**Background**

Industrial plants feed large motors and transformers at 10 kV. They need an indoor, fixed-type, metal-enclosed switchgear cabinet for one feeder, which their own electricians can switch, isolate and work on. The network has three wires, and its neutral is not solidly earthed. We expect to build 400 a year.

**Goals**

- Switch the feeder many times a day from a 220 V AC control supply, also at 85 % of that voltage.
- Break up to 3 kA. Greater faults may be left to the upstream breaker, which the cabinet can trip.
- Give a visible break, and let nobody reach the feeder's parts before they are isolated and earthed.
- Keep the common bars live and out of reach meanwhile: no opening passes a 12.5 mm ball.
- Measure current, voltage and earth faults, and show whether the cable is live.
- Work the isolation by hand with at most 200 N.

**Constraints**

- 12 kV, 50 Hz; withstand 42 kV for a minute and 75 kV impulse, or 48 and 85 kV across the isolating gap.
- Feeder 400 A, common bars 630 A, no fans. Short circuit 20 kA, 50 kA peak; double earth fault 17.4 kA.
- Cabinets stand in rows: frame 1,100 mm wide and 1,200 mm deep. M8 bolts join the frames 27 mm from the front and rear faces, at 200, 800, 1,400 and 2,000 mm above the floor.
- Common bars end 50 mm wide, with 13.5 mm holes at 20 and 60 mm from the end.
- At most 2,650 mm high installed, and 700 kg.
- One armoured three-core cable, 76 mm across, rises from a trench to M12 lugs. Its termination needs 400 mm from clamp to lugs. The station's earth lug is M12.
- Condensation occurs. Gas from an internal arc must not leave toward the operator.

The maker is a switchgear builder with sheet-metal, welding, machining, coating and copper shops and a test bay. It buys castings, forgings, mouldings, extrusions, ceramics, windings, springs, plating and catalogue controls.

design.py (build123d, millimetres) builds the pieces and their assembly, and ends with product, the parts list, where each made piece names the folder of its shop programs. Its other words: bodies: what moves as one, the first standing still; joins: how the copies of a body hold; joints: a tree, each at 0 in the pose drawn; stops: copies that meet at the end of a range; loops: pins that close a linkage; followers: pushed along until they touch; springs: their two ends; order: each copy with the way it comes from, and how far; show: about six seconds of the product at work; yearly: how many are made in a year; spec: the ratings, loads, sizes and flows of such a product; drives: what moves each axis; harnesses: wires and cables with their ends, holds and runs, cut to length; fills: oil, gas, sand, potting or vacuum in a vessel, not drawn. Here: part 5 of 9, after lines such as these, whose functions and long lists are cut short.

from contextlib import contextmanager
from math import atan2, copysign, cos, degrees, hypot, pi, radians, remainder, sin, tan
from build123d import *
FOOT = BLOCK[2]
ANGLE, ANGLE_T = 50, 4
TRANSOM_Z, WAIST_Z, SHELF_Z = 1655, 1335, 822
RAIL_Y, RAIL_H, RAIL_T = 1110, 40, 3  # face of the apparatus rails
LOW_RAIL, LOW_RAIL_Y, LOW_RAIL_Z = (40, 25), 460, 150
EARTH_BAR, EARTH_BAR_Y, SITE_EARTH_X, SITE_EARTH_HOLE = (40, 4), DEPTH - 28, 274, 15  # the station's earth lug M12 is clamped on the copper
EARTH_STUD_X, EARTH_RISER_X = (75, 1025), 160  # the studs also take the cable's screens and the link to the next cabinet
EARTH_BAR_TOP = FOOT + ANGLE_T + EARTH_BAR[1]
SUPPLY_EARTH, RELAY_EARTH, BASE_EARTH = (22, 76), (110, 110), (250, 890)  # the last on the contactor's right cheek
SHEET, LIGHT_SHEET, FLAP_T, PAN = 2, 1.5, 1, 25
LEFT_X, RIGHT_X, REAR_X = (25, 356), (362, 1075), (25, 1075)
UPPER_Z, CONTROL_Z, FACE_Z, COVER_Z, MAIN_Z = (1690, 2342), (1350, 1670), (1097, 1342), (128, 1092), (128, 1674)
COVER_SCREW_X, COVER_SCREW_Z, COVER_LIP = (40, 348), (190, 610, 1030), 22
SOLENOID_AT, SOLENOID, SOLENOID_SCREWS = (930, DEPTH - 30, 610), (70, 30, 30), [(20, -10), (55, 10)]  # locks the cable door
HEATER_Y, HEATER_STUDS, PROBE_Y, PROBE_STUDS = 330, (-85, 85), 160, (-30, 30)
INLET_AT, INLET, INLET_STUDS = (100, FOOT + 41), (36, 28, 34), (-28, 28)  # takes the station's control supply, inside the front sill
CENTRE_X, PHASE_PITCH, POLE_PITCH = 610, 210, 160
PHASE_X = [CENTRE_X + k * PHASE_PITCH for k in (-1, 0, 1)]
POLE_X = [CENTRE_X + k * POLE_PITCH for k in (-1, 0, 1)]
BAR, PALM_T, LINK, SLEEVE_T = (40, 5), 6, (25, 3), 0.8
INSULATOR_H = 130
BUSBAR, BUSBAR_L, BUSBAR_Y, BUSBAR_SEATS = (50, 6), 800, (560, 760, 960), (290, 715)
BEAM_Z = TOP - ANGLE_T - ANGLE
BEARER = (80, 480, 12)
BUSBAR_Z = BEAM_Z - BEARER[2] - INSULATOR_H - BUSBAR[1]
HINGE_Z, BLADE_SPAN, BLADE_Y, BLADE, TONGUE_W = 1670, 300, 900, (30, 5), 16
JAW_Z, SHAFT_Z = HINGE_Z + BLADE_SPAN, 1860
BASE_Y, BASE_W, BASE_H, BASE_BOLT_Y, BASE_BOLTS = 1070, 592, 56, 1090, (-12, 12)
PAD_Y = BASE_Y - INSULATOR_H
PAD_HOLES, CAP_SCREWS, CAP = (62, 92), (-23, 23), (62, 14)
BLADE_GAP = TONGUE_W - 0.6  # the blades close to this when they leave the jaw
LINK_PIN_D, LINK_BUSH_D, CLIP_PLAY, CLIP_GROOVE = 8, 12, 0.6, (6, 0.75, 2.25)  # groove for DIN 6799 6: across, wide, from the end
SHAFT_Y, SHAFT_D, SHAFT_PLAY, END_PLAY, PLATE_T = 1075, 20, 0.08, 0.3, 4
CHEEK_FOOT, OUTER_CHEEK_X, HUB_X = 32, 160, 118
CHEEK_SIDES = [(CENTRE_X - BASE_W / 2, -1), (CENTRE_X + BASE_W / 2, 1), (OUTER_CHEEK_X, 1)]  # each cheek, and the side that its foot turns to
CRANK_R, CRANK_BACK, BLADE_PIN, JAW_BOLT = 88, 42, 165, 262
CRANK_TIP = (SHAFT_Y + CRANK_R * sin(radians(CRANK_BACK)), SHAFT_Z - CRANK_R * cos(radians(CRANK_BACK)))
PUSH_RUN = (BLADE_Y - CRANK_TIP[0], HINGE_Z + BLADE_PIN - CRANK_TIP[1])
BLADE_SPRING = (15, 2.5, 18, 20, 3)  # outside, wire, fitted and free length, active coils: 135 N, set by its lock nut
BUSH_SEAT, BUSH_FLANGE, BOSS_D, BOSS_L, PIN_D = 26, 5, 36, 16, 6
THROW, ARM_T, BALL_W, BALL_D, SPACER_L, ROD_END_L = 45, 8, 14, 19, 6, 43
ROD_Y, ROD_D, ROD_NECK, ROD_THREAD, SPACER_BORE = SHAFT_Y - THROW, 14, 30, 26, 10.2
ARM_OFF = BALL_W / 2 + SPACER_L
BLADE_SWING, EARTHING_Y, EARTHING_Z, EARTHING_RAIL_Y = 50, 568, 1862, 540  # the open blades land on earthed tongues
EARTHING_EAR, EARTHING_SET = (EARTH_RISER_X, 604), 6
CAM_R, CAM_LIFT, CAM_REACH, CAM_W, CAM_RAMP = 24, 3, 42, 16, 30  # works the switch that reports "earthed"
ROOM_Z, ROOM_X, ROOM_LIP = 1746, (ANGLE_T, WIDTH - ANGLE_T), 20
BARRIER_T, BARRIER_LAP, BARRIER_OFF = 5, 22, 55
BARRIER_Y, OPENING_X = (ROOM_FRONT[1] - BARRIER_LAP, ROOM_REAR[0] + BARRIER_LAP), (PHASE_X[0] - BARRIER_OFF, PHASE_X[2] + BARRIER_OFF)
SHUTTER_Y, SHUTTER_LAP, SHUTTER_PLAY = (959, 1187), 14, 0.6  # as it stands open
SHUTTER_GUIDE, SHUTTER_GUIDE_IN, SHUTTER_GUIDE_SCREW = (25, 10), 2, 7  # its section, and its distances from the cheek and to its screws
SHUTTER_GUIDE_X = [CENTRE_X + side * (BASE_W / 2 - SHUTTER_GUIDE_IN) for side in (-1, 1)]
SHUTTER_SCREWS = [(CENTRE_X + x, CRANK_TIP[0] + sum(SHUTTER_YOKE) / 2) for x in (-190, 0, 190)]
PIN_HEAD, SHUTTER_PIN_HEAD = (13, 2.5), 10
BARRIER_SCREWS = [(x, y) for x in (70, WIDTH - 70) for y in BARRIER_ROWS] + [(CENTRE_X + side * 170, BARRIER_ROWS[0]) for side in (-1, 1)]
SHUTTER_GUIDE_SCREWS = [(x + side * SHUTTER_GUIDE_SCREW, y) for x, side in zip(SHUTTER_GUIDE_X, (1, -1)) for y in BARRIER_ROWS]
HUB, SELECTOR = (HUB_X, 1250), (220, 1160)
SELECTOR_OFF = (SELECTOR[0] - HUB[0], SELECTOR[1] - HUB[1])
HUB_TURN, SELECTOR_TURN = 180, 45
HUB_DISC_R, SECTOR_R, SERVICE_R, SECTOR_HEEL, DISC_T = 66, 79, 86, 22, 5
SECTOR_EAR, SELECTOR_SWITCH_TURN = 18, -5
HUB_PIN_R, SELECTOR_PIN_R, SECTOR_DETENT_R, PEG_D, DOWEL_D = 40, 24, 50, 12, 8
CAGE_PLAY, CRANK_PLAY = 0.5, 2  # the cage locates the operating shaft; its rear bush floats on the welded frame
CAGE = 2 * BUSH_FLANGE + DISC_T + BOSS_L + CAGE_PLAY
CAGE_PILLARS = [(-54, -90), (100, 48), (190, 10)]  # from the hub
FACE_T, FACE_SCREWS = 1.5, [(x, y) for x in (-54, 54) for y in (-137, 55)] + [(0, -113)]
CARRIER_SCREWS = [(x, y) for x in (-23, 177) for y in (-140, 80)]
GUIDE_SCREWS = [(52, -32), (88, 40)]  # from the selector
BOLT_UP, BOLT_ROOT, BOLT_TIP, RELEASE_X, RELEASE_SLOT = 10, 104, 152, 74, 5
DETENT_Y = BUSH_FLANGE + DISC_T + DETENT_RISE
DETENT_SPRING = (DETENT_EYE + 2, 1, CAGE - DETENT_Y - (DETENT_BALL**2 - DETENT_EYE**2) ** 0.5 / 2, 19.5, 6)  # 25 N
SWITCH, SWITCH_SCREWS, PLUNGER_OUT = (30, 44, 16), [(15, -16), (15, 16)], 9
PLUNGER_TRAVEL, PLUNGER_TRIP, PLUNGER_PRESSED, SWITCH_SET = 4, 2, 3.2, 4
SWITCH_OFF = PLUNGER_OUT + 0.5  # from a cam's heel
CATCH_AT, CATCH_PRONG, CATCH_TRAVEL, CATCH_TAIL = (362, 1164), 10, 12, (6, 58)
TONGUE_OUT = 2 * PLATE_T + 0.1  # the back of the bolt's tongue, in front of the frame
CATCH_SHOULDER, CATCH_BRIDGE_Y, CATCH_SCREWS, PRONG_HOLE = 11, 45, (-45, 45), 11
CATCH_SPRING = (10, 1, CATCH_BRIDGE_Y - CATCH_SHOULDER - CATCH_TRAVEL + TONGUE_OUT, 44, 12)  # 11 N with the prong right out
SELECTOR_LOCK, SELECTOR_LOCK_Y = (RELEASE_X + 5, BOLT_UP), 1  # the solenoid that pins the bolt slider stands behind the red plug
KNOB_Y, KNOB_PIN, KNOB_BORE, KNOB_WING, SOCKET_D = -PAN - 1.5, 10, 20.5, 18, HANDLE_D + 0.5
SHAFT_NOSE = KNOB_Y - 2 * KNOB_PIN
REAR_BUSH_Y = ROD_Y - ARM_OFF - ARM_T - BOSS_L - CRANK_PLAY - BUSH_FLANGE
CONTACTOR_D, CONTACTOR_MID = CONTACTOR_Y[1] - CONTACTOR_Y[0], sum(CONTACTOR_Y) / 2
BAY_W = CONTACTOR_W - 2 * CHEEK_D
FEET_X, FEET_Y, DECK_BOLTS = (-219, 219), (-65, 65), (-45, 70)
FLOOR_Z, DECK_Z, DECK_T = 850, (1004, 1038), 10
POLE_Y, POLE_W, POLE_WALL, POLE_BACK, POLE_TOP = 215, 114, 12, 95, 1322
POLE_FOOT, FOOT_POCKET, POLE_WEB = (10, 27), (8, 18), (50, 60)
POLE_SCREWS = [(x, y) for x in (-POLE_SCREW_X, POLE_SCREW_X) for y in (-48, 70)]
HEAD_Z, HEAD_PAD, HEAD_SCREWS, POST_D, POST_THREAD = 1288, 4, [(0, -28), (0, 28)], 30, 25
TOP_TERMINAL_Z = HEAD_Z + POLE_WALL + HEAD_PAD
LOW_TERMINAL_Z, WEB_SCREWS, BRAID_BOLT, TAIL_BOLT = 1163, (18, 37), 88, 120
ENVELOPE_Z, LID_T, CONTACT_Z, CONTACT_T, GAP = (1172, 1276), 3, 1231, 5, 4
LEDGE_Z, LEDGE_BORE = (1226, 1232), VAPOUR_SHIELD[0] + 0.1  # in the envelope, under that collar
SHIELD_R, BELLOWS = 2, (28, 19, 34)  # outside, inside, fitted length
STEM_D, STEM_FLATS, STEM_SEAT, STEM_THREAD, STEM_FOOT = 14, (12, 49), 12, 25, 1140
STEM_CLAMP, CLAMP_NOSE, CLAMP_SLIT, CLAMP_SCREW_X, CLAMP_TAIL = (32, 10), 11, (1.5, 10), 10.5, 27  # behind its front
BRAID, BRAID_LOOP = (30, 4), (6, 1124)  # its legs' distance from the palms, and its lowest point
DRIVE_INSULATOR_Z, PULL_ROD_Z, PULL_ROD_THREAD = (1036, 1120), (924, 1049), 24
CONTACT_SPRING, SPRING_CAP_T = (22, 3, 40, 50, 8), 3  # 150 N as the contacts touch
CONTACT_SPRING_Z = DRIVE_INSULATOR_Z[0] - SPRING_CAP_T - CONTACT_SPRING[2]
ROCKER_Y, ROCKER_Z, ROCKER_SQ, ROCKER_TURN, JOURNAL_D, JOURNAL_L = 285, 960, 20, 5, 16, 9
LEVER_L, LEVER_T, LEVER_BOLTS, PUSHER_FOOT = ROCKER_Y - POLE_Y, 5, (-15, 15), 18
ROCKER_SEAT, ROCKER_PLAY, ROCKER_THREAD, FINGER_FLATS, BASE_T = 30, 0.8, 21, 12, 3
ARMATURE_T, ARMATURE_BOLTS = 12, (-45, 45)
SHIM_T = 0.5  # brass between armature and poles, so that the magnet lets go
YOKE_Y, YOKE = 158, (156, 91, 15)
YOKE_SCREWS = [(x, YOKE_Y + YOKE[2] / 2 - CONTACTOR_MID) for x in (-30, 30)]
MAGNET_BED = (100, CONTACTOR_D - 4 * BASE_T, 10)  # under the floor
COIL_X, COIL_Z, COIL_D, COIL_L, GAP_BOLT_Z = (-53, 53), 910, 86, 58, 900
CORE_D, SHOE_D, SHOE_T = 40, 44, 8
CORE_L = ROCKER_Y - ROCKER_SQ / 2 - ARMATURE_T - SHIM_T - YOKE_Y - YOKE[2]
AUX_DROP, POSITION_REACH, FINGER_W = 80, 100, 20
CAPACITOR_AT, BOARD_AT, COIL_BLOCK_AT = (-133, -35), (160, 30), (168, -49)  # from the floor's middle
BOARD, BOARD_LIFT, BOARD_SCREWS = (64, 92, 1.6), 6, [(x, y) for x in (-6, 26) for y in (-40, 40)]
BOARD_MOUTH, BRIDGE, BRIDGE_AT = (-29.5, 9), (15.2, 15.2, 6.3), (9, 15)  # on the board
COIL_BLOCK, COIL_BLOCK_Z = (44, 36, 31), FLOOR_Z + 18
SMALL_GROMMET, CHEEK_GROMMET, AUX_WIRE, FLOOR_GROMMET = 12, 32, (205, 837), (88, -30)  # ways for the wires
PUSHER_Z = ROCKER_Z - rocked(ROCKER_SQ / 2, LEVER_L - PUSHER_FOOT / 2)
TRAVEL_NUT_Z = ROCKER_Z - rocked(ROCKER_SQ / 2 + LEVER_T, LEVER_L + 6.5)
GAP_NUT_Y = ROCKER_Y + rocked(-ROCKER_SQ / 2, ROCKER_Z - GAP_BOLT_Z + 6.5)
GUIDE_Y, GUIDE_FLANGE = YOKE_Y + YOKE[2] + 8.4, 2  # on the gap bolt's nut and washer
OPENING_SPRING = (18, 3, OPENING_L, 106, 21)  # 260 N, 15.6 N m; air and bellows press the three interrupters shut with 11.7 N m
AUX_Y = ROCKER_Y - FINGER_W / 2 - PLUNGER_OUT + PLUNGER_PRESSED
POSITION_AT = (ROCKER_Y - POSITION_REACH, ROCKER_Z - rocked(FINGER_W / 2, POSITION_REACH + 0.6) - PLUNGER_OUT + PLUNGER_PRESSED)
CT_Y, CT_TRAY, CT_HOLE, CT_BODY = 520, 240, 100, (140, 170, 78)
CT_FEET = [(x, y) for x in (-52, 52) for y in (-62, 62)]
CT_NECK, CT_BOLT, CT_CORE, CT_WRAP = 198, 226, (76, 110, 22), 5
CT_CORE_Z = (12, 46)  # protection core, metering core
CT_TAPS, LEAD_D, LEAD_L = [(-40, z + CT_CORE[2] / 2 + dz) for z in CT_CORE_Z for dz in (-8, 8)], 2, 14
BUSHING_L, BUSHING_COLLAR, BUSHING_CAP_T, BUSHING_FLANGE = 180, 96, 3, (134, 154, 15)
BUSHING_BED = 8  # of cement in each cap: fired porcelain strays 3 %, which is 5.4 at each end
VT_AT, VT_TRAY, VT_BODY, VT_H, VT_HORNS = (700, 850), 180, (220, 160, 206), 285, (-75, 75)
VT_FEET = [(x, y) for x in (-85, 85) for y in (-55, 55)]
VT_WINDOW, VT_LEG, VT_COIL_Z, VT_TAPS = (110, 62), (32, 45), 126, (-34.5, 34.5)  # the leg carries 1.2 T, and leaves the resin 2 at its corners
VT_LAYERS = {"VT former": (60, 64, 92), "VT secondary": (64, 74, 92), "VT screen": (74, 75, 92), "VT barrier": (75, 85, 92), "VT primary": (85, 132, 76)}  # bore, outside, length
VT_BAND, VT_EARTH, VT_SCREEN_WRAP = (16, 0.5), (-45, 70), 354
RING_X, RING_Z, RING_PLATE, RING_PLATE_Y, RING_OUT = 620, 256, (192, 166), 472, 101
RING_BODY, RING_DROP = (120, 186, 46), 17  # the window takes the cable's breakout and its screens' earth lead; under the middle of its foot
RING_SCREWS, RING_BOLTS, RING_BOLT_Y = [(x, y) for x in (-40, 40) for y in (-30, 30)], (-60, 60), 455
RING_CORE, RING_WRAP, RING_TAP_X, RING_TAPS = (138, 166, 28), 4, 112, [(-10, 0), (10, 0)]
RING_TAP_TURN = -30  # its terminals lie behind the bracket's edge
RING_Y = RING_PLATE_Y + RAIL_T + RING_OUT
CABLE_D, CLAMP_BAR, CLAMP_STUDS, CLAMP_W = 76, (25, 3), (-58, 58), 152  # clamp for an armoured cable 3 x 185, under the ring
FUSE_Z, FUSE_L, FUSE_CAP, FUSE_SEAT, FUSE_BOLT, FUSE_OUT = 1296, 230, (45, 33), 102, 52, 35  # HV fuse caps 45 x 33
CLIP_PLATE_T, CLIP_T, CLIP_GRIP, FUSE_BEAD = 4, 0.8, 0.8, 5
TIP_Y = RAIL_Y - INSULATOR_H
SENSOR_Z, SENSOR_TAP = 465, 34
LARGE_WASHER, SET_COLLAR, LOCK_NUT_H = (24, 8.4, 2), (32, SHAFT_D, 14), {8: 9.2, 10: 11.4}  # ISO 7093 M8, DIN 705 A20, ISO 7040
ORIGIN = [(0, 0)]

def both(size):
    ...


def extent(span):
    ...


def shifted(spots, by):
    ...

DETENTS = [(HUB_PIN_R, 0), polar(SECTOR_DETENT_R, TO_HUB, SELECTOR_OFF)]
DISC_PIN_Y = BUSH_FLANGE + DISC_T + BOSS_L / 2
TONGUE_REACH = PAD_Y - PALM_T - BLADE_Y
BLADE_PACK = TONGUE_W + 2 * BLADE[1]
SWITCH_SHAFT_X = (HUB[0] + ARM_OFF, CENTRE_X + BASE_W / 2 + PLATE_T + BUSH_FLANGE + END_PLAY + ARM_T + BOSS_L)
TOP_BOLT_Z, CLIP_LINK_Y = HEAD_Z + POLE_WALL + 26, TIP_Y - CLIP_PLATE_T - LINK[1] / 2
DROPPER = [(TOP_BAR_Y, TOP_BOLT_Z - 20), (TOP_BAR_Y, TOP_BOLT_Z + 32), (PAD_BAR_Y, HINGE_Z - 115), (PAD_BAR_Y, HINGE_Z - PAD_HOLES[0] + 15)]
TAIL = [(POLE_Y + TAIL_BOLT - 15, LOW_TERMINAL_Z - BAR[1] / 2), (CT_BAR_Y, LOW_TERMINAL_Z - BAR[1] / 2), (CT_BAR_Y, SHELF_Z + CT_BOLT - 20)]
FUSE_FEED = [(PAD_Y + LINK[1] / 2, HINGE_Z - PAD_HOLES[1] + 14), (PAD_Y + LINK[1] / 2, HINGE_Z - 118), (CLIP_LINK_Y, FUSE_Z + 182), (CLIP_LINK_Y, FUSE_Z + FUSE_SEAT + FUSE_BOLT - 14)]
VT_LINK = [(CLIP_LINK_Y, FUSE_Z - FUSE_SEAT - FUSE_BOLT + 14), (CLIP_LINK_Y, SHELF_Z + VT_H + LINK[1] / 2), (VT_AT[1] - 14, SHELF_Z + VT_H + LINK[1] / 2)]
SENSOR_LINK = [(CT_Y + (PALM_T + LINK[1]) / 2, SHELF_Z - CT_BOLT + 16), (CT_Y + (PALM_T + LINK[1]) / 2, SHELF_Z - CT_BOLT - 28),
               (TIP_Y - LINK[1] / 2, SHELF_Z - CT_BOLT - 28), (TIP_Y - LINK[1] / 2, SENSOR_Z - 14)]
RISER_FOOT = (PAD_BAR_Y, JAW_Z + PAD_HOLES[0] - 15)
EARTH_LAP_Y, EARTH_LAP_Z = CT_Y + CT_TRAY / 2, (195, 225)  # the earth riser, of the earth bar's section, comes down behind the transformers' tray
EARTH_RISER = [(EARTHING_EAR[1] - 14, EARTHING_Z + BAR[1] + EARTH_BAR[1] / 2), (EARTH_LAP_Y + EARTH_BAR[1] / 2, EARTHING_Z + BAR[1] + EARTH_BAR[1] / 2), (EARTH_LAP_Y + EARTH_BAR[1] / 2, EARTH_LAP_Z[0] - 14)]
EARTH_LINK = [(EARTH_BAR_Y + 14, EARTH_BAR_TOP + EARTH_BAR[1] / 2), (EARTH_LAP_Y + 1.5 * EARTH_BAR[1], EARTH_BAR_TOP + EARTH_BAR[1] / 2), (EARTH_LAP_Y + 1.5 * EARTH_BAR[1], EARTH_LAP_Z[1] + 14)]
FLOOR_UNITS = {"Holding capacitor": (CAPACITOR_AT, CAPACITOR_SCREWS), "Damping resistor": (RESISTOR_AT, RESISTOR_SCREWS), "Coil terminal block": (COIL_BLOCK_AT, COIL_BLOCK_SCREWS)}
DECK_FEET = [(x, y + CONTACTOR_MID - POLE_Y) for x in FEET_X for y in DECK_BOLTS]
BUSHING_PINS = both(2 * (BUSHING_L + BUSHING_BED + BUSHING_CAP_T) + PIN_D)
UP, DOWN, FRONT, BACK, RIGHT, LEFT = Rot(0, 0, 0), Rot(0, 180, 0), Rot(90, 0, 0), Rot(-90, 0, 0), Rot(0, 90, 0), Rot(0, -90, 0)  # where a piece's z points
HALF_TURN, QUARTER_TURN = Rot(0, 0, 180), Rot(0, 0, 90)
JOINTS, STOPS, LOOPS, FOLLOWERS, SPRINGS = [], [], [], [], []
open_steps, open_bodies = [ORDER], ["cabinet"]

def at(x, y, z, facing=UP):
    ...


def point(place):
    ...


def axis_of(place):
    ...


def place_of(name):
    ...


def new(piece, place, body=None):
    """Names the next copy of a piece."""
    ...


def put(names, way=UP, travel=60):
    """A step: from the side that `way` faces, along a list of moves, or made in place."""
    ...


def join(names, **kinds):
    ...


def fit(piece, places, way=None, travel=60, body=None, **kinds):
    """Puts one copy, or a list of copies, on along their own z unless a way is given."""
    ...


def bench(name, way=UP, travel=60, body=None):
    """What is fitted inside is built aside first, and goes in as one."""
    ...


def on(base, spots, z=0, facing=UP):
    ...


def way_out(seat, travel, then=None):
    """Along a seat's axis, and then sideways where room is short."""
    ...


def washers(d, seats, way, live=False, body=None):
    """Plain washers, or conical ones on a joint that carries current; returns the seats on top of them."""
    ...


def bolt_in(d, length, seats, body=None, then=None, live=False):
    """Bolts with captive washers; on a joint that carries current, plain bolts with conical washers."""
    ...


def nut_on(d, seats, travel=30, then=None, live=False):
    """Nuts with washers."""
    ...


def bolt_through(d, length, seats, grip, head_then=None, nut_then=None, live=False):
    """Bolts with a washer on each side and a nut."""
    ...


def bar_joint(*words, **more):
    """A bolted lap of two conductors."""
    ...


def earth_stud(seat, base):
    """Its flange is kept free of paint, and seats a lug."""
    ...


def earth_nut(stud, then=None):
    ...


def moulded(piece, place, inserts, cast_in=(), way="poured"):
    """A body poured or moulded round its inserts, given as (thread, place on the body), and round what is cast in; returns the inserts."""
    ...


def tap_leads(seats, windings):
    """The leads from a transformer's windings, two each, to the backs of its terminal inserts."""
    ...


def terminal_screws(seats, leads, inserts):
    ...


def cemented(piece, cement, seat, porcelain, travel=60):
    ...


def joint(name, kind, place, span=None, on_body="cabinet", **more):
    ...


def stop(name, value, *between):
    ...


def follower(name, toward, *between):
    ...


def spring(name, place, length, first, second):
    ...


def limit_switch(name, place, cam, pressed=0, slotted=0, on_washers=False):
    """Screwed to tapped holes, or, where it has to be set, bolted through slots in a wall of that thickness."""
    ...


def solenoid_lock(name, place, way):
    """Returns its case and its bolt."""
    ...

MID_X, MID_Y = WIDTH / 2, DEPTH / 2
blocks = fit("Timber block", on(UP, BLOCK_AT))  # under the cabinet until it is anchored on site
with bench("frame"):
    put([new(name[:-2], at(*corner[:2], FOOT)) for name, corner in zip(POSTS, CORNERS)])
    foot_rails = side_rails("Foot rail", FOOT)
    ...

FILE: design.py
# Earthing, control supply and heating
fit("Earth bar", at(MID_X, EARTH_BAR_Y, FOOT + ANGLE_T), [[0, 0, 35], [0, -60, 0], [0, 0, 63]])
x = EARTH_RISER_X
with bench("earthing contacts", [[0, 0, 70], [0, 120, 0], [-900, 0, 0]]):
    base = fit("Earthing plate", at(CENTRE_X, EARTHING_Y, EARTHING_Z))
    earthing_tongues = [at(phase_x, BLADE_Y, HINGE_Z, Rot(BLADE_SWING, 0, 0)) * at(0, -TONGUE_REACH, BLADE_SPAN, BACK) for phase_x in PHASE_X]
    fit("Jaw tongue", earthing_tongues, solder=[base])  # silver brazed by torch
fit("Earth riser", at(x, *EARTH_RISER[0]), UP, 2300)
fit("Earth link", at(EARTH_STUD_X[0], *EARTH_LINK[0]))
bar_joint(8, 20, [at(x, EARTH_LAP_Y, z, FRONT) for z in EARTH_LAP_Z], 2 * EARTH_BAR[1])
bar_joint(8, 20, [at(x, EARTH_LAP_Y - RAIL_T, SHELF_Z - ANGLE / 2, FRONT)], RAIL_T + EARTH_BAR[1], [0, 0, -60], [0, 0, -60])
bar_joint(10, 25, [at(*EARTHING_EAR, EARTHING_Z, DOWN)], BAR[1] + EARTH_BAR[1], [40, 0, 0])
for x in PHASE_X:
    bar_joint(10, 30, [at(x, EARTHING_Y, EARTHING_Z - ANGLE_T, DOWN)], ANGLE_T + BAR[1], [0, 40, 0])
for x, lap in zip(EARTH_STUD_X, (EARTH_BAR[1], 0)):
    nut_on(8, [at(x, EARTH_BAR_Y, EARTH_BAR_TOP + lap)], 60, live=True)
nut_on(12, [site_earth * Pos(0, 0, EARTH_BAR[1])], 60, live=True)
fit("Supply inlet", inlet, way_out(inlet, 60, [0, 0, 60]))
fit("Nut M6", on(inlet, [(x, 0) for x in INLET_STUDS], 3), way_out(inlet, 60, [0, 0, 60]))
fit("Heater", heater)
fit("Nut M6", on(heater, [(x, 0) for x in HEATER_STUDS], 4))
fit("Humidity sensor", probe)
fit("Nut M6", on(probe, [(x, 0) for x in PROBE_STUDS], 3))
earth_nut(sill_earth, [0, 0, 100])
for stud in (supply_earth, *rear_earths, ring_earth, *ct_earths, vt_earth, relay_earth):
    earth_nut(stud)


def post_insulator(name, place, grip, bolt_l):
    with bench(name, place):
        body = fit("Post insulator", place)
        for seat in (DOWN, Pos(0, 0, INSULATOR_H)):
            cemented("Insert M10", "Insert cement", place * seat, body)
    bolt_in(10, bolt_l, [place * at(0, 0, -grip, DOWN)])


# Instrument transformers, bushing and sensors
for phase, x in zip("ABC", PHASE_X):
    seat = at(x, CT_Y, SHELF_Z)
    with bench(f"through insulator {phase}", [[0, 0, 260], [100, 0, 0], [0, -700, 0]]):
        if phase == "B":
            bushing = fit("Wall bushing", seat)
            fit("Flange cement", seat, "poured", glue=[bushing, fit("Bushing flange", seat, UP, 200)])  # set in cement
            bar = fit("Bushing bar", seat, UP, 450)
            for facing, z in zip((DOWN, UP), BUSHING_PINS):
                cemented("Bushing cap", "Neck cement", seat * facing * Pos(0, 0, BUSHING_L + BUSHING_BED), bushing, 90)
                fit("Spring pin 6x36", seat * at(0, 18, z, FRONT), press=[bar])
        else:
            rings = [seat * Pos(0, 0, z) for z in CT_CORE_Z]
            windings = [fit("CT winding", ring, "wound", glue=[fit("CT core", ring)]) for ring in rings]  # wound tight and varnished
            inserts = [(10, at(*spot, 0, DOWN)) for spot in CT_FEET] + [(6, at(CT_BODY[0] / 2, *spot, RIGHT)) for spot in CT_TAPS]
            taps = [seat * place for _, place in inserts[4:]]
            leads = tap_leads(taps, windings)
            terminal_screws(taps, leads, moulded("CT body", seat, inserts, [*windings, *leads, fit("CT primary", seat, UP, 350)]))
    for foot in on(seat, CT_FEET, -3, DOWN):
        bolt_in(10, 20, [foot], then=[0, 0, -60])
    fit("Voltage sensor", at(x, RAIL_Y, SENSOR_Z, FRONT))
    bolt_in(10, 20, [at(x, RAIL_Y + 3, SENSOR_Z, BACK)])
    fit("Screw M5x8", at(x, RAIL_Y, SENSOR_Z + SENSOR_TAP, BACK))
    fit("Sensor link", at(x, *SENSOR_LINK[0]), DOWN)
    bolt_in(10, 20, [at(x, TIP_Y - LINK[1], SENSOR_Z, FRONT)], live=True)
    bar_joint(12, 35, [at(x, CT_Y - PALM_T / 2, SHELF_Z - CT_BOLT, FRONT)], PALM_T + LINK[1])

seat = at(*VT_AT, SHELF_Z)
with bench("voltage transformer"):
    layers = []
    for piece, (*_, length) in VT_LAYERS.items():
        place = seat * at(-length / 2, 0, VT_COIL_Z, RIGHT)
        if piece == "VT screen":
            with bench("screen", RIGHT, 100):
                layers.append(fit(piece, place, RIGHT, glue=layers[-1:]))
                screen_lead = fit("Earth lead", seat, RIGHT, solder=layers[-1:])
        else:
            layers.append(fit(piece, place, "wound" if layers else RIGHT, 100, glue=layers[-1:]))  # varnished
    halves = [fit("VT core half", seat * at(0, 0, VT_COIL_Z, turn), turn * RIGHT) for turn in (UP, HALF_TURN)]
    band = fit("Core band", seat * Pos(0, 0, VT_COIL_Z), "wound")
    inserts = [(10, at(*spot, 0, DOWN)) for spot in VT_FEET] + [(10, at(x, 0, VT_H)) for x in VT_HORNS]
    inserts += [(6, at(VT_BODY[0] / 2, *spot, RIGHT)) for spot in [(y, VT_COIL_Z) for y in VT_TAPS] + [VT_EARTH]]
    taps = [seat * place for _, place in inserts[6:]]
    horn_leads = fit("VT primary lead", [seat, seat * HALF_TURN], solder=layers[-1:])
    core_lead = fit("Core lead", seat, RIGHT, solder=[band])
    inserts = moulded("VT body", seat, inserts, [*layers, *halves, band, *horn_leads, screen_lead, core_lead])
    for lead, name in zip(horn_leads, inserts[5:3:-1]):
        join([lead], solder=[name])
    join([core_lead], solder=inserts[-1:])
    vt_screws = terminal_screws(taps, [layers[1], layers[1], screen_lead], inserts)
for foot in on(seat, VT_FEET, -3, DOWN):
    bolt_in(10, 20, [foot], then=[0, 0, -60])

seat = at(RING_X, RING_Y, RING_Z - RING_DROP)
with bench("earth-fault transformer"):
    core = fit("Ring core", seat * Pos(0, 0, -RING_CORE[2] / 2))
    winding = fit("Ring winding", seat * at(0, 0, -RING_CORE[2] / 2, Rot(0, 0, RING_TAP_TURN)), "wound", glue=[core])  # wound tight and varnished
    inserts = [(6, at(x, -RING_OUT, z + RING_DROP, FRONT)) for x, z in RING_SCREWS] + [(6, Rot(0, 0, RING_TAP_TURN) * at(RING_TAP_X, *spot, RIGHT)) for spot in RING_TAPS]
    taps = [seat * place for _, place in inserts[4:]]
    leads = tap_leads(taps, [winding])
    terminal_screws(taps, leads, moulded("Ring body", seat, inserts, [winding, *leads]))
    fit("Ring bracket", at(RING_X, RING_PLATE_Y, LOW_RAIL_Z), FRONT)
    bolt_in(6, 12, on(at(RING_X, RING_PLATE_Y, RING_Z, FRONT), RING_SCREWS))
bolt_through(8, 30, [at(RING_X + x, RING_BOLT_Y, LOW_RAIL_Z - 3, DOWN) for x in RING_BOLTS], 6)
fit("Cable saddle", cable_clamp)
nut_on(8, on(cable_clamp, [(0, y) for y in CLAMP_STUDS], CLAMP_BAR[1]), 70)

# Fuses of the voltage transformer
for phase, x, horn in zip("BC", PHASE_X[1:], VT_HORNS):
    clips = []
    for end, turn in (("upper", UP), ("lower", HALF_TURN)):
        seat = at(x, RAIL_Y, FUSE_Z, FRONT * turn) * Pos(0, FUSE_SEAT, 0)
        post_insulator(f"{end} fuse insulator {phase}", seat, RAIL_T, 20)
        fit("Clip plate", seat * Pos(0, 0, INSULATOR_H))
        clips.append(fit("Fuse clip", seat * Pos(0, 0, INSULATOR_H + CLIP_PLATE_T)))
        fit("Bolt M10x20", seat * Pos(0, 0, INSULATOR_H + CLIP_PLATE_T + CLIP_T))
    fit(f"VT link {phase}", at(x, *VT_LINK[0]), FRONT, 30)
    bolt_in(10, 20, [at(VT_AT[0] + horn, VT_AT[1], SHELF_Z + VT_H + LINK[1])], live=True)
    bar_joint(8, 20, [at(x, CLIP_LINK_Y - LINK[1] / 2, FUSE_Z - FUSE_SEAT - FUSE_BOLT, FRONT)], LINK[1] + CLIP_PLATE_T)
    fit("Fuse", at(x, TIP_Y - CLIP_PLATE_T - FUSE_OUT, FUSE_Z), FRONT, clamp=clips)


def crank(name, piece, place, turn, way, shaft_name, body, travel=60):
    """An arm with a boss welded to it, pinned on a shaft."""
    with bench(name, way, travel, body):
        arm = fit(piece, place * Rot(0, 0, turn))
        boss = fit("Shaft boss", place * Pos(0, 0, ARM_T), weld=[arm])
    cross_pin(place * Pos(0, 0, ARM_T + BOSS_L / 2), boss, shaft_name, body)


def cross_pin(middle, outer, inner, body):
    fit("Spring pin 6x36", middle * at(BOSS_D / 2, 0, 0, LEFT), travel=45, body=body, press=[outer, inner])


def link_pin(x, y, z, body, piece="Link pin", head=LEFT):
    middle = at(x, y, z, head)
    fit(piece, middle * Pos(0, 0, BLADE_PACK / 2), body=body)
    fit("E-clip", middle * at(0, 0, -BLADE_PACK / 2 - CLIP_PLAY - 0.025, DOWN), UP, 15, body)


# Disconnector: each pole is tightened with its blades in the jaw, and the dropper's two bolts then keep the hinge from turning
BASE_X = [CENTRE_X + x for x in both(BASE_W)]
CHEEKS = [at(x, SHAFT_Y, SHAFT_Z, UP if side > 0 else DOWN) for x, side in CHEEK_SIDES]
CRANK_PINS = {"A": ("Shutter pin", LEFT), "B": ("Link pin", LEFT), "C": ("Shutter pin", HALF_TURN * LEFT)}
with bench("disconnector", [[0, -60, 0], [0, 0, 200], [-1000, 0, 0]]):
    with bench("switch shaft", body="switch shaft"):
        switch_shaft = fit("Switch shaft", at(SWITCH_SHAFT_X[0], SHAFT_Y, SHAFT_Z, RIGHT))
        for x in [x + dx for x in PHASE_X for dx in (-BLADE_PACK / 2, TONGUE_W / 2)]:
            fit("Blade crank", at(x, SHAFT_Y, SHAFT_Z, Rot(CRANK_BACK, 0, 0) * RIGHT), travel=560, weld=[switch_shaft])
    for k, (cheek, bush) in enumerate(zip(CHEEKS, (at(PLATE_T, 0, 0, RIGHT), at(PLATE_T, 0, 0, RIGHT), LEFT))):
        if k == 2:  # the first cheek's bush has no boss beside it to keep it in
            collar = CHEEKS[0] * at(PLATE_T + BUSH_FLANGE + END_PLAY, 0, 0, RIGHT)
            fit("Set collar", collar, travel=200, body="switch shaft")
            fit("Set screw M6x8", collar * at(0, (SHAFT_PLAY - SHAFT_D) / 2 - 8, SET_COLLAR[2] / 2, FRONT), body="switch shaft")
        with bench(f"switch cheek {k + 1}", cheek * bush, 200):
            fit("Shaft bush", cheek * bush, press=[fit("Switch cheek" if k else "Left switch cheek", cheek)])
    for z in (HINGE_Z, JAW_Z):
        fit("Switch beam", at(CENTRE_X, BASE_Y, z), FRONT)
        for x, facing in ((BASE_X[0] + 3, RIGHT), (BASE_X[1] - 3, LEFT)):
            bolt_through(8, 20, [at(x, BASE_BOLT_Y, z + dz, facing) for dz in BASE_BOLTS], 3 + PLATE_T)
    crank("drive crank", "Drive crank", at(SWITCH_SHAFT_X[0], SHAFT_Y, SHAFT_Z, RIGHT), -45, LEFT, switch_shaft, "switch shaft")
    crank("switch cam", "Switch cam", at(SWITCH_SHAFT_X[1] - BOSS_L - ARM_T, SHAFT_Y, SHAFT_Z, RIGHT), -90, RIGHT, switch_shaft, "switch shaft")
    earthed_switch = limit_switch("earthed switch", CHEEKS[1] * at(PLATE_T, 0, CAM_REACH + PLUNGER_OUT, RIGHT * HALF_TURN), "Switch cam-1")
    for phase, x in zip("ABC", PHASE_X):
        blade, link = f"blade {phase}", f"push link {phase}"
        for z, tongue, turn in ((HINGE_Z, "Hinge tongue", UP), (JAW_Z, "Jaw tongue", HALF_TURN)):
            seat = at(x, BASE_Y, z, FRONT * turn)
            tip = seat * Pos(0, 0, INSULATOR_H)
            with bench(f"{tongue.lower()} insulator {phase}", FRONT):
                body = fit("Switch insulator", seat)
                cemented("Insert M10", "Insert cement", seat * DOWN, body)
                cemented("Insulator cap", "Cap cement", tip, body)
            bolt_in(10, 20, [seat * at(0, 0, -3, DOWN)])
            with bench(f"{tongue.lower()} {phase}", FRONT):
                fit(tongue, tip * Pos(0, 0, PALM_T), solder=[fit("Terminal pad", tip)])  # silver brazed by torch
            fit("Cap screw M8x16", on(tip, [(0, y) for y in CAP_SCREWS], PALM_T), travel=70)
        with bench(link, FRONT, body=link):
            place = at(x, *CRANK_TIP, Rot(degrees(atan2(-PUSH_RUN[0], PUSH_RUN[1])), 0, 0))
            fit("Push link", place, "poured", overmould=fit("Link bush", [place * at(-BLADE_GAP / 2, 0, z, RIGHT) for z in (0, hypot(*PUSH_RUN))]))
        link_pin(x, *CRANK_TIP, "switch shaft", *CRANK_PINS[phase])
        for facing in (LEFT, RIGHT):
            fit("Blade", at(x + axis_of(facing)[0] * (TONGUE_W + BLADE[1]) / 2, BLADE_Y, HINGE_Z, LEFT), facing, 40, blade)
        link_pin(x, BLADE_Y, HINGE_Z + BLADE_PIN, blade)
        fit("Blade spacer", at(x - TONGUE_W / 2, BLADE_Y, HINGE_Z + JAW_BOLT, RIGHT), FRONT, body=blade)
        left, right = ([at(x, BLADE_Y, z, facing) * Pos(0, 0, BLADE_PACK / 2) for z in (HINGE_Z, HINGE_Z + JAW_BOLT)] for facing in (LEFT, RIGHT))
        fit("Blade spring", left, body=blade)
        fit("Blade bolt", washers(8, [seat * Pos(0, 0, BLADE_SPRING[2]) for seat in left], LEFT, False, blade), travel=65, body=blade)
        fit("Lock nut M8", washers(8, right, RIGHT, False, blade), body=blade)
        joint(blade, "hinge", at(x, BLADE_Y, HINGE_Z, RIGHT))
        joint(link, "hinge", at(x, *CRANK_TIP, RIGHT), on_body="switch shaft")
        LOOPS.append({"between": [link, blade], "at": [x, BLADE_Y, HINGE_Z + BLADE_PIN], "axis": [1, 0, 0]})
for seat in [at(x + side * CHEEK_FOOT, RAIL_Y - PLATE_T, z, FRONT) for x, side in CHEEK_SIDES for z in (HINGE_Z, JAW_Z)]:
    bolt_through(10, 25, [seat], PLATE_T + 3, [0, -250, -100])
joint("switch shaft", "hinge", at(CENTRE_X, SHAFT_Y, SHAFT_Z, LEFT))
for piece, side in (("Left barrier", -500), ("Right barrier", 500)):
    fit(piece, at(0, 0, ROOM_Z), [[0, -88, 0], [side, 0, 0]])
fit("Middle barrier", at(0, 0, ROOM_Z), [[0, 0, 20], [-900, 0, 0]])
SHUTTER_Z = ROOM_Z + BARRIER_T
fit("Screw M5x12", on(UP, BARRIER_SCREWS, SHUTTER_Z), travel=30)
fit("Shutter guide", [at(x, sum(BARRIER_Y) / 2, SHUTTER_Z, turn) for x, turn in zip(SHUTTER_GUIDE_X, (UP, HALF_TURN))], BACK, 480)
fit("Screw M5x20", on(UP, SHUTTER_GUIDE_SCREWS, SHUTTER_Z + SHUTTER_GUIDE[1]), travel=30)
fit("Shutter", at(0, 0, SHUTTER_Z), BACK, 260, "shutter")
fit("Shutter yoke", at(CENTRE_X, CRANK_TIP[0], SHUTTER_Z + BARRIER_T), [[0, 0, 60], [0, 120, 0]], body="shutter")
fit("Screw M4x8", on(UP, SHUTTER_SCREWS, SHUTTER_Z, DOWN), travel=45, body="shutter")
joint("shutter", "slide", at(CENTRE_X, SHUTTER_Y[0], SHUTTER_Z, FRONT))
LOOPS.append({"type": "slot", "between": ["shutter", "switch shaft"], "at": point(place_of("Shutter pin-1") * Pos(0, 0, SHUTTER_PIN_HEAD / 2)), "axis": [1, 0, 0], "along": [0, 0, 1]})

# Busbars and risers
for phase, y in zip("ABC", BUSBAR_Y):
    for k, x in enumerate(BUSBAR_SEATS):
        post_insulator(f"busbar insulator {phase}{k + 1}", at(x, y, BEAM_Z - BEARER[2], DOWN), BEARER[2] + ANGLE_T, 35)
    fit(f"Busbar {phase}", at(MID_X, y, BUSBAR_Z), DOWN)
    bolt_in(10, 20, [at(x, y, BUSBAR_Z, DOWN) for x in BUSBAR_SEATS])
for phase, x, y in zip("ABC", PHASE_X, BUSBAR_Y):
    fit(f"Riser {phase}", at(x, *RISER_FOOT), [[0, -10, 0], [0, 0, -12], [-100, 0, 0], [0, 70, 0]] if phase == "A" else FRONT)
    bar_joint(10, 30, [at(x, PAD_Y, JAW_Z + z, BACK) for z in PAD_HOLES], BAR[1] + PALM_T)  # the threads point away from the earthed beam
    bar_joint(12, 35, [at(x, y, BUSBAR_Z + BUSBAR[1])], BAR[1] + BUSBAR[1], [0, -60, 0], [0, -50, 0] if phase == "A" else None)

# Contactor
ROCKER = at(CENTRE_X, ROCKER_Y, ROCKER_Z, Rot(ROCKER_TURN, 0, 0))
FLOOR, DECK = at(CENTRE_X, CONTACTOR_MID, FLOOR_Z), at(CENTRE_X, POLE_Y, DECK_Z[1])


def pole_unit(phase, x):
    """One pole: frame, vacuum interrupter, terminals and the insulated rod."""
    body = f"pole {phase}"

    def level(z, facing=UP):
        return at(x, POLE_Y, z, facing)

    head_seats = on(level(TOP_TERMINAL_Z), HEAD_SCREWS)
    web_seats = [level(LOW_TERMINAL_Z + z) * at(0, POLE_WEB[1], 0, BACK) for z in WEB_SCREWS]
    foot = level(DECK_Z[1])
    moulded("Pole frame", foot, [(6, foot.inverse() * seat) for seat in on(foot, POLE_SCREWS, 0, DOWN) + head_seats + web_seats], way=UP)
    for piece, z, seats in (("Top terminal", TOP_TERMINAL_Z, head_seats), ("Lower terminal", LOW_TERMINAL_Z, web_seats)):
        fit(piece, level(z), seats[0])
        fit("Cap screw M6x12", [seat * Pos(0, 0, BAR[1]) for seat in seats])
    with bench(f"interrupter {phase}", [[0, 0, -20], [0, -120, 0]]):
        bottom_lid = fit("Bottom lid", level(ENVELOPE_Z[0] - LID_T))
        bellows = fit("Bellows", level(ENVELOPE_Z[0]), braze=[bottom_lid])
        cup = fit("Bellows shield", level(ENVELOPE_Z[0] + BELLOWS[2], DOWN), UP, body=body)
        moving_stem = fit("Moving stem", level(STEM_FOOT), travel=110, body=body, braze=[cup])
        moving = fit("Contact", level(CONTACT_Z - GAP - CONTACT_T), body=body, braze=[moving_stem])
        envelope = fit("Envelope", level(ENVELOPE_Z[0]), braze=[bottom_lid])
        fit("Vapour shield", level(LEDGE_Z[1]), travel=80, braze=[envelope])
        with bench(f"fixed end {phase}", UP, 80):
            lid = fit("Top lid", level(ENVELOPE_Z[1]), braze=[envelope])
            stem = fit("Fixed stem", level(CONTACT_Z + CONTACT_T), braze=[lid])
            fixed = fit("Contact", level(CONTACT_Z + CONTACT_T, DOWN), braze=[stem])
    bolt_in(10, 30, [level(TOP_TERMINAL_Z + BAR[1])], live=True)
    fit("Stem guide", level(ENVELOPE_Z[0] - LID_T), DOWN, 90, glue=[bottom_lid])
    palm, lug = level(LOW_TERMINAL_Z) * Pos(0, BRAID_BOLT), level(STEM_FOOT) * Pos(0, CLAMP_TAIL)
    with bench(f"flexible link {phase}", DOWN):
        braid = new("Braid", level(STEM_FOOT))
        put([new("Braid palm", palm * DOWN), braid, new("Braid palm", lug, body)])
        fit("Stem clamp", level(STEM_FOOT), DOWN, body=body, clamp=[moving_stem])
        bolt_in(10, 30, [lug * at(0, 0, -STEM_CLAMP[1], DOWN)], body)
        fit("Nut M10", washers(10, [lug * Pos(0, 0, BRAID[1])], UP, True, body), body=body)
    seat = level(STEM_FOOT - STEM_CLAMP[1] / 2) * at(CLAMP_SCREW_X, -CLAMP_NOSE, 0, FRONT)
    fit("Cap screw M5x20", seat, body=body)
    # The braid is no spring: it follows the stem with next to no force
    SPRINGS.append({"copy": braid, "from": ["cabinet", point(palm * Pos(0, -BRAID[0] / 2))], "to": [body, point(lug * Pos(0, BRAID[0] / 2))]})
    bar_joint(10, 25, [palm * Pos(0, 0, BAR[1])], BAR[1] + BRAID[1], [0, 80, 0])
    fit("Thin nut M10", level(DRIVE_INSULATOR_Z[1]), DOWN, body=body)
    with bench(f"drive insulator {phase}", DOWN, body=body):
        moulded("Drive insulator", level(DRIVE_INSULATOR_Z[0]), [(8, DOWN), (10, Pos(0, 0, extent(DRIVE_INSULATOR_Z)))])
        with bench(f"pull rod {phase}", DOWN):
            fit("Pull rod", level(PULL_ROD_Z[0]))
            fit("Spring cap", level(DRIVE_INSULATOR_Z[0]))
    joint(body, "slide", level(ENVELOPE_Z[0]), [0, GAP])
    stop(body, GAP, moving, fixed)
    spring(bellows, level(ENVELOPE_Z[0]), BELLOWS[2], "cabinet", body)  # a seal, brazed to the stem's shield too; it is the air that presses the pole shut


with bench("contactor", [[0, 0, 5], [0, -400, 0]]):
    with bench("contactor base"):
        floor = fit("Contactor floor", FLOOR)
        fit("Magnet bed", FLOOR * Pos(0, 0, -BASE_T), DOWN, weld=[floor])
        cheeks = [fit(f"{side} contactor cheek", at(CENTRE_X + x, CONTACTOR_MID, SHELF_Z, Rot(0, 0, turn)), way, weld=[floor])
                  for side, x, turn, way in zip(("Left", "Right"), both(BAY_W), (90, -90), (LEFT, RIGHT))]
        base_earth = earth_stud(at(CENTRE_X + BAY_W / 2 + BASE_T, *BASE_EARTH, RIGHT), cheeks[1])
    earth_nut(base_earth)
    fit("Small grommet", FLOOR * Pos(*FLOOR_GROMMET, -BASE_T), snap=[floor])
    fit("Small grommet", at(CENTRE_X - BAY_W / 2, *AUX_WIRE, LEFT), snap=cheeks[:1])
    fit("Cheek grommet", at(CENTRE_X + BAY_W / 2, CONTACTOR_MID + COIL_BLOCK_AT[1], COIL_BLOCK_Z, RIGHT), snap=cheeks[1:])
    fit("Rocker shaft", ROCKER, RIGHT, 460, "contactor")
    for cheek, facing in zip(cheeks, (LEFT, RIGHT)):
        fit("Rocker bush", ROCKER * facing * Pos(0, 0, BAY_W / 2 + 3), press=[cheek])
    levers = fit("Pole lever", on(ROCKER, [(x - CENTRE_X, 0) for x in POLE_X], -ROCKER_SQ / 2), ROCKER * DOWN, 30, "contactor")
    bolt_in(6, 20, on(ROCKER, [(x - CENTRE_X + dx, 0) for x in POLE_X for dx in LEVER_BOLTS], -ROCKER_SQ / 2 - LEVER_T, DOWN), "contactor")
    armature = fit("Armature", ROCKER * at(0, -ROCKER_SQ / 2, 0, FRONT), travel=90, body="contactor")
    shim = fit("Armature shim", ROCKER * at(0, -ROCKER_SQ / 2 - ARMATURE_T, 0, FRONT), travel=90, body="contactor")
    fit("Bolt M8x25", on(ROCKER * FRONT, [(x, 0) for x in ARMATURE_BOLTS], ROCKER_SQ / 2 + ARMATURE_T + SHIM_T), body="contactor")
    finger = fit("Auxiliary finger", ROCKER * Pos(-BAY_W / 2 - JOURNAL_L, 0, 0), LEFT, body="contactor")
    bolt_in(8, 20, [ROCKER * at(-BAY_W / 2 - JOURNAL_L - PLATE_T, 0, 0, LEFT)], "contactor")
    seat = ROCKER * at(BAY_W / 2 + JOURNAL_L, 0, 0, RIGHT)
    fit("Large washer M8", seat, body="contactor")  # keeps the bush in its cheek
    fit("Bolt M8x20", seat * Pos(0, 0, LARGE_WASHER[2]), body="contactor")
    x = CENTRE_X - BAY_W / 2 - BASE_T
    auxiliary_switch = limit_switch("auxiliary switch", at(x, AUX_Y, ROCKER_Z - AUX_DROP, LEFT * Rot(0, 0, -90)), finger, slotted=BASE_T)
    position_switch = limit_switch("position switch", at(x, *POSITION_AT, LEFT * HALF_TURN), finger, PLUNGER_PRESSED, BASE_T)
    fit("Board spacer", on(FLOOR, shifted(BOARD_SCREWS, BOARD_AT)), travel=20)
    with bench("rectifier", UP, 20):
        seat = FLOOR * Pos(*BOARD_AT, BOARD_LIFT)
        fit("Bridge rectifier", seat * Pos(*BRIDGE_AT, BOARD[2]), solder=[fit("Rectifier board", seat)])
    fit("Screw M4x12", on(FLOOR, shifted(BOARD_SCREWS, BOARD_AT), BOARD_LIFT + BOARD[2]), travel=30)
    for piece, (spot, screws) in FLOOR_UNITS.items():
        fit(piece, FLOOR * Pos(*spot), travel=20)
        fit("Screw M4x12", on(FLOOR, shifted(screws, spot), 3), travel=50)
    with bench("pole deck", UP, 100):
        moulded("Contactor deck", DECK, [(6, at(*spot, -extent(DECK_Z), DOWN)) for spot in DECK_FEET], way=UP)
        for phase, x, lever in zip("ABC", POLE_X, levers):
            with bench(f"pole unit {phase}", UP, 150):
                pole_unit(phase, x)
            fit("Sems cap screw M6x20", on(at(x, POLE_Y, DECK_Z[1]), POLE_SCREWS, -DECK_T, DOWN))  # a key reaches them beside the deck's wall
            pusher, seat = f"pusher {phase}", at(x, POLE_Y, CONTACT_SPRING_Z)
            spring(fit("Contact spring", seat, DOWN, 120, pusher), seat, CONTACT_SPRING[2], pusher, f"pole {phase}")
            fit("Spring pusher", at(x, POLE_Y, PUSHER_Z), DOWN, 90, pusher)
            joint(pusher, "slide", seat, [0, 2], f"pole {phase}")
    for side in (DECK_FEET[:2], DECK_FEET[2:]):
        bolt_in(6, 12, on(DECK, side, -extent(DECK_Z) - 3, DOWN))
    for k, (phase, x, lever) in enumerate(zip("ABC", POLE_X, levers)):
        follower(f"pole {phase}", 1, fit("Lock nut M8", at(x, POLE_Y, TRAVEL_NUT_Z, DOWN), travel=20, body=f"pole {phase}"), lever)
        follower(f"pusher {phase}", -1, f"Spring pusher-{k + 1}", lever)
    yoke_face = at(CENTRE_X, YOKE_Y, 0, FRONT)
    with bench("magnet", FRONT, 160):
        fit("Magnet yoke", at(CENTRE_X, YOKE_Y, FLOOR_Z))
        for k, seat in enumerate(on(yoke_face, [(x, COIL_Z) for x in COIL_X], -YOKE[2], DOWN)):
            with bench(f"coil {k + 1}", BACK):
                fit("Closing coil", seat * Pos(0, 0, CORE_L - SHOE_T - COIL_L + 3), "wound", glue=[fit("Coil bobbin", seat)])  # wound tight and varnished
                fit("Magnet core", seat, travel=CORE_L)
        bolt_in(8, 30, on(yoke_face, [(x, COIL_Z) for x in COIL_X]))
        fit("Bolt M8x140", washers(8, on(yoke_face, [(0, GAP_BOLT_Z)]), FRONT), travel=145)
        seat = yoke_face * at(0, GAP_BOLT_Z, -YOKE[2], DOWN)
        nut_on(8, [seat], 135)
        fit("Spring guide", at(CENTRE_X, GUIDE_Y, GAP_BOLT_Z, BACK), travel=135)
        seat = at(CENTRE_X, GUIDE_Y + GUIDE_FLANGE, GAP_BOLT_Z, BACK)
        spring(fit("Opening spring", seat, travel=135), seat, OPENING_SPRING[2], "cabinet", "contactor")
    bolt_in(8, 30, on(FLOOR, YOKE_SCREWS, -BASE_T - MAGNET_BED[2], DOWN))
    gap_nut = fit("Lock nut M8", at(CENTRE_X, GAP_NUT_Y, GAP_BOLT_Z, BACK))
feet = on(at(CENTRE_X, CONTACTOR_MID, SHELF_Z + 3), [(x, y) for x in FEET_X for y in FEET_Y])
bolt_in(8, 20, [foot * at(0, 0, -3 - ANGLE_T, DOWN) for foot in feet])
for side, way in ((feet[:2], LEFT), (feet[2:], RIGHT)):
    fit("Nut M8", side, way_out(UP, 35) + way_out(way, 80))
joint("contactor", "hinge", ROCKER * LEFT, [0, ROCKER_TURN])
stop("contactor", 0, armature, gap_nut)
stop("contactor", ROCKER_TURN, shim, "Magnet core-1")


def sleeved_bar(piece, cover, place, way):
    with bench(cover.lower(), way):
        bar = fit(piece, place)
        open_steps[-1].append({"put": [new(cover, place)], "along": bar})
        join([f"{cover}-1"], press=[bar])  # shrunk on by heat


# Tails, droppers and fuse feeds
for phase, x, pole in zip("ABC", PHASE_X, POLE_X):
    sleeved_bar(f"Tail {phase}", f"Tail sleeve {phase}", at(pole, *TAIL[0]), [[0, 60, 0], [0, 0, 340], [40, 0, 0]])
    bar_joint(10, 25, [at(pole, POLE_Y + TAIL_BOLT, LOW_TERMINAL_Z + BAR[1])], 2 * BAR[1], [0, 80, 0], [0, 80, 0])
    bar_joint(12, 35, [at(x, CT_Y - PALM_T / 2, SHELF_Z + CT_BOLT, FRONT)], BAR[1] + PALM_T)
for phase, x, pole in zip("ABC", PHASE_X, POLE_X):
    sleeved_bar(f"Dropper {phase}", f"Dropper sleeve {phase}", at(pole, *DROPPER[0]), [[60, 0, 0], [0, 0, 20], [0, -100, 0], [0, 0, 40]])
    if phase != "A":
        sleeved_bar("Fuse feed", f"Feed sleeve {phase}", at(x, *FUSE_FEED[0]), RIGHT)
    bar_joint(10, 25, [at(pole, POLE_Y + POLE_BACK - BAR[1], TOP_BOLT_Z, FRONT)], 2 * BAR[1], [0, 0, 60], [0, 0, -60])
    for z, feed in zip(PAD_HOLES, (0, LINK[1] * (phase != "A"))):
        bar_joint(10, 30, [at(x, PAD_Y + feed, HINGE_Z - z, BACK)], BAR[1] + PALM_T + feed)
bar_joint(8, 20, [at(x, CLIP_LINK_Y - LINK[1] / 2, FUSE_Z + FUSE_SEAT + FUSE_BOLT, FRONT) for x in PHASE_X[1:]], LINK[1] + CLIP_PLATE_T, [60, 0, 0])

# Front cover
with bench("front cover", FRONT):
    cover = fit("Front cover", at(LEFT_X[0], -PAN, COVER_Z[0]))
    for x, inward in zip(COVER_SCREW_X, (40, -40)):
        fit("Clinch nut M5", [at(x, -SHEET, z, FRONT) for z in COVER_SCREW_Z], [[0, -8, 0], [inward, 0, 0], [0, 60, 0]], press=[cover])
for seat in [at(x, y, z, BACK) for x, y in zip(COVER_SCREW_X, (ANGLE_T, RAIL_T)) for z in COVER_SCREW_Z]:
    fit("Screw M5x8", seat)

# Interlock and disconnector drive
ON_HUB, ON_SELECTOR = at(HUB[0], 0, HUB[1], FRONT), at(SELECTOR[0], 0, SELECTOR[1], FRONT)
fit("Shaft bush", at(HUB[0], REAR_BUSH_Y, HUB[1], BACK), press=[bracket])
with bench("interlock", FRONT, 1080):
    carrier = fit("Interlock carrier", ON_HUB)
    fit("Face pillar", on(ON_HUB, FACE_SCREWS, PLATE_T), weld=[carrier])
    fit("Cage pillar", on(ON_HUB, CAGE_PILLARS, 0, DOWN), weld=[carrier])
    selector_seat = at(SELECTOR[0] + SELECTOR_LOCK[0], SELECTOR_LOCK_Y, SELECTOR[1] + SELECTOR_LOCK[1] - SOLENOID[2] / 2, DOWN * QUARTER_TURN)
    fit("Solenoid shelf", selector_seat, BACK, weld=[carrier])
    fit("Shaft bush", [ON_HUB * DOWN, ON_SELECTOR * DOWN], press=[carrier])
    stop_pins = {}
    for body, axis, disc, spindle, pin, radius, held in (("hub", ON_HUB, "Hub disc", "Operating shaft", "Stop peg", HUB_PIN_R, "weld"),
                                                         ("selector", ON_SELECTOR, "Selector sector", "Selector spindle", "Dowel 8x18", SELECTOR_PIN_R, "press")):
        seat = axis * Pos(0, 0, -BUSH_FLANGE - DISC_T)
        with bench(disc.lower(), BACK, body=body):
            boss = fit("Shaft boss", seat * Pos(0, 0, -BOSS_L), BACK, weld=[fit(disc, seat)])
            stop_pins[body] = fit(pin, seat * Pos(0, radius, 0), **{held: [f"{disc}-1"]})
        fit(spindle, axis * at(0, 0, -SHAFT_NOSE, DOWN), travel=80, body=body)
        cross_pin(axis * Pos(0, 0, -DISC_PIN_Y), boss, f"{spindle}-1", body)
    selector_switch = limit_switch("selector switch", ON_SELECTOR * Rot(0, 0, SELECTOR_SWITCH_TURN) * at(SECTOR_HEEL + SWITCH_OFF, 0, 0, Rot(180, 0, 0)), "Selector sector-1",
                                   on_washers=True)  # its screws end under the face on which the bolt slider runs
    with bench("interlock back", BACK, 1020):
        back_plate = fit("Interlock back plate", ON_HUB * Pos(0, 0, -CAGE))
        fit("Detent sleeve", on(ON_HUB, DETENTS, -CAGE), weld=[back_plate])
        fit("Shaft bush", on(ON_HUB, ORIGIN + [SELECTOR_OFF], -CAGE), press=[back_plate])
        for seat, ball, disc in zip(on(ON_HUB, DETENTS, -CAGE), ("hub detent", "selector detent"), ("Hub disc-1", "Selector sector-1")):
            spring(fit("Detent spring", seat), seat, DETENT_SPRING[2], "cabinet", ball)
            follower(ball, -1, fit("Detent ball", seat * Pos(0, 0, CAGE - DETENT_Y), body=ball), disc)
            joint(ball, "slide", seat * at(0, 0, CAGE - DETENT_Y, DOWN), [0, 1.5])
    fit("Screw M5x12", on(ON_HUB, CAGE_PILLARS, -CAGE - PLATE_T, DOWN))
    with bench("door bolt", FRONT, body="door bolt"):
        slider = fit("Bolt slider", ON_SELECTOR * Pos(0, 0, TONGUE_OUT - PLATE_T))
        fit("Bolt tongue", ON_SELECTOR * Pos(0, BOLT_UP, TONGUE_OUT), weld=[slider])
    guides = fit("Guide screw", on(ON_SELECTOR, GUIDE_SCREWS, PLATE_T))
    selector_lock = solenoid_lock("selector lock", selector_seat, BACK)
    crank("locking fork", "Locking fork", ON_HUB * Pos(0, 0, PLATE_T + CRANK_PLAY - REAR_BUSH_Y), HUB_TURN, BACK, "Operating shaft-1", "hub", 70)
fit("Screw M6x8", on(ON_HUB, CARRIER_SCREWS, PLATE_T))
face = fit("Interlock face", at(HUB[0], -PAN, HUB[1]), FRONT)
fit("Screw M5x12", on(ON_HUB, FACE_SCREWS, PAN))
release = ON_SELECTOR * Pos(RELEASE_X, BOLT_UP, 0)
fit("Release plug", release * Pos(0, 0, PAN), snap=[face])
fit("Selector scale", ON_SELECTOR * Pos(0, 0, PAN), glue=[face])
fit("Instruction plate", ON_HUB * Pos(170, 33, PAN), glue=[face])
fit("Title plate", [ON_HUB * Pos(0, 79, PAN), ON_HUB * at(-79, -10, PAN, Rot(0, 0, 90))], glue=[face])
cross_pin(ON_HUB * Pos(0, 0, KNOB_PIN - KNOB_Y), fit("Operating hub", ON_HUB * Pos(0, 0, -KNOB_Y), body="hub"), "Operating shaft-1", "hub")
lever = fit("Selector lever", ON_SELECTOR * Pos(0, 0, -KNOB_Y), body="selector")
fit("Spring pin 4x20", ON_SELECTOR * at(-10, 0, KNOB_PIN - KNOB_Y, RIGHT), body="selector", press=[lever, "Selector spindle-1"])
crank("operating crank", "Operating crank", ON_HUB * Pos(0, 0, ARM_OFF - ROD_Y), -90, [[0, 60, 0], [0, 0, -200]], "Operating shaft-1", "hub")
catch, pressed = at(CATCH_AT[0], 0, CATCH_AT[1]), CATCH_TRAVEL - TONGUE_OUT
door_catch = fit("Door catch", catch * Pos(0, pressed), BACK, body="door catch")
seat = catch * at(0, CATCH_SHOULDER + pressed, 0, BACK)
spring(fit("Catch spring", seat), seat, CATCH_SPRING[2], "door catch", "cabinet")
fit("Catch bridge", catch, BACK)
nut_on(6, [catch * at(0, RAIL_T + SHEET, z, BACK) for z in CATCH_SCREWS], 60)
joint("door catch", "slide", seat, [-pressed, TONGUE_OUT])
stop("door catch", -pressed, door_catch, lower_mullion)
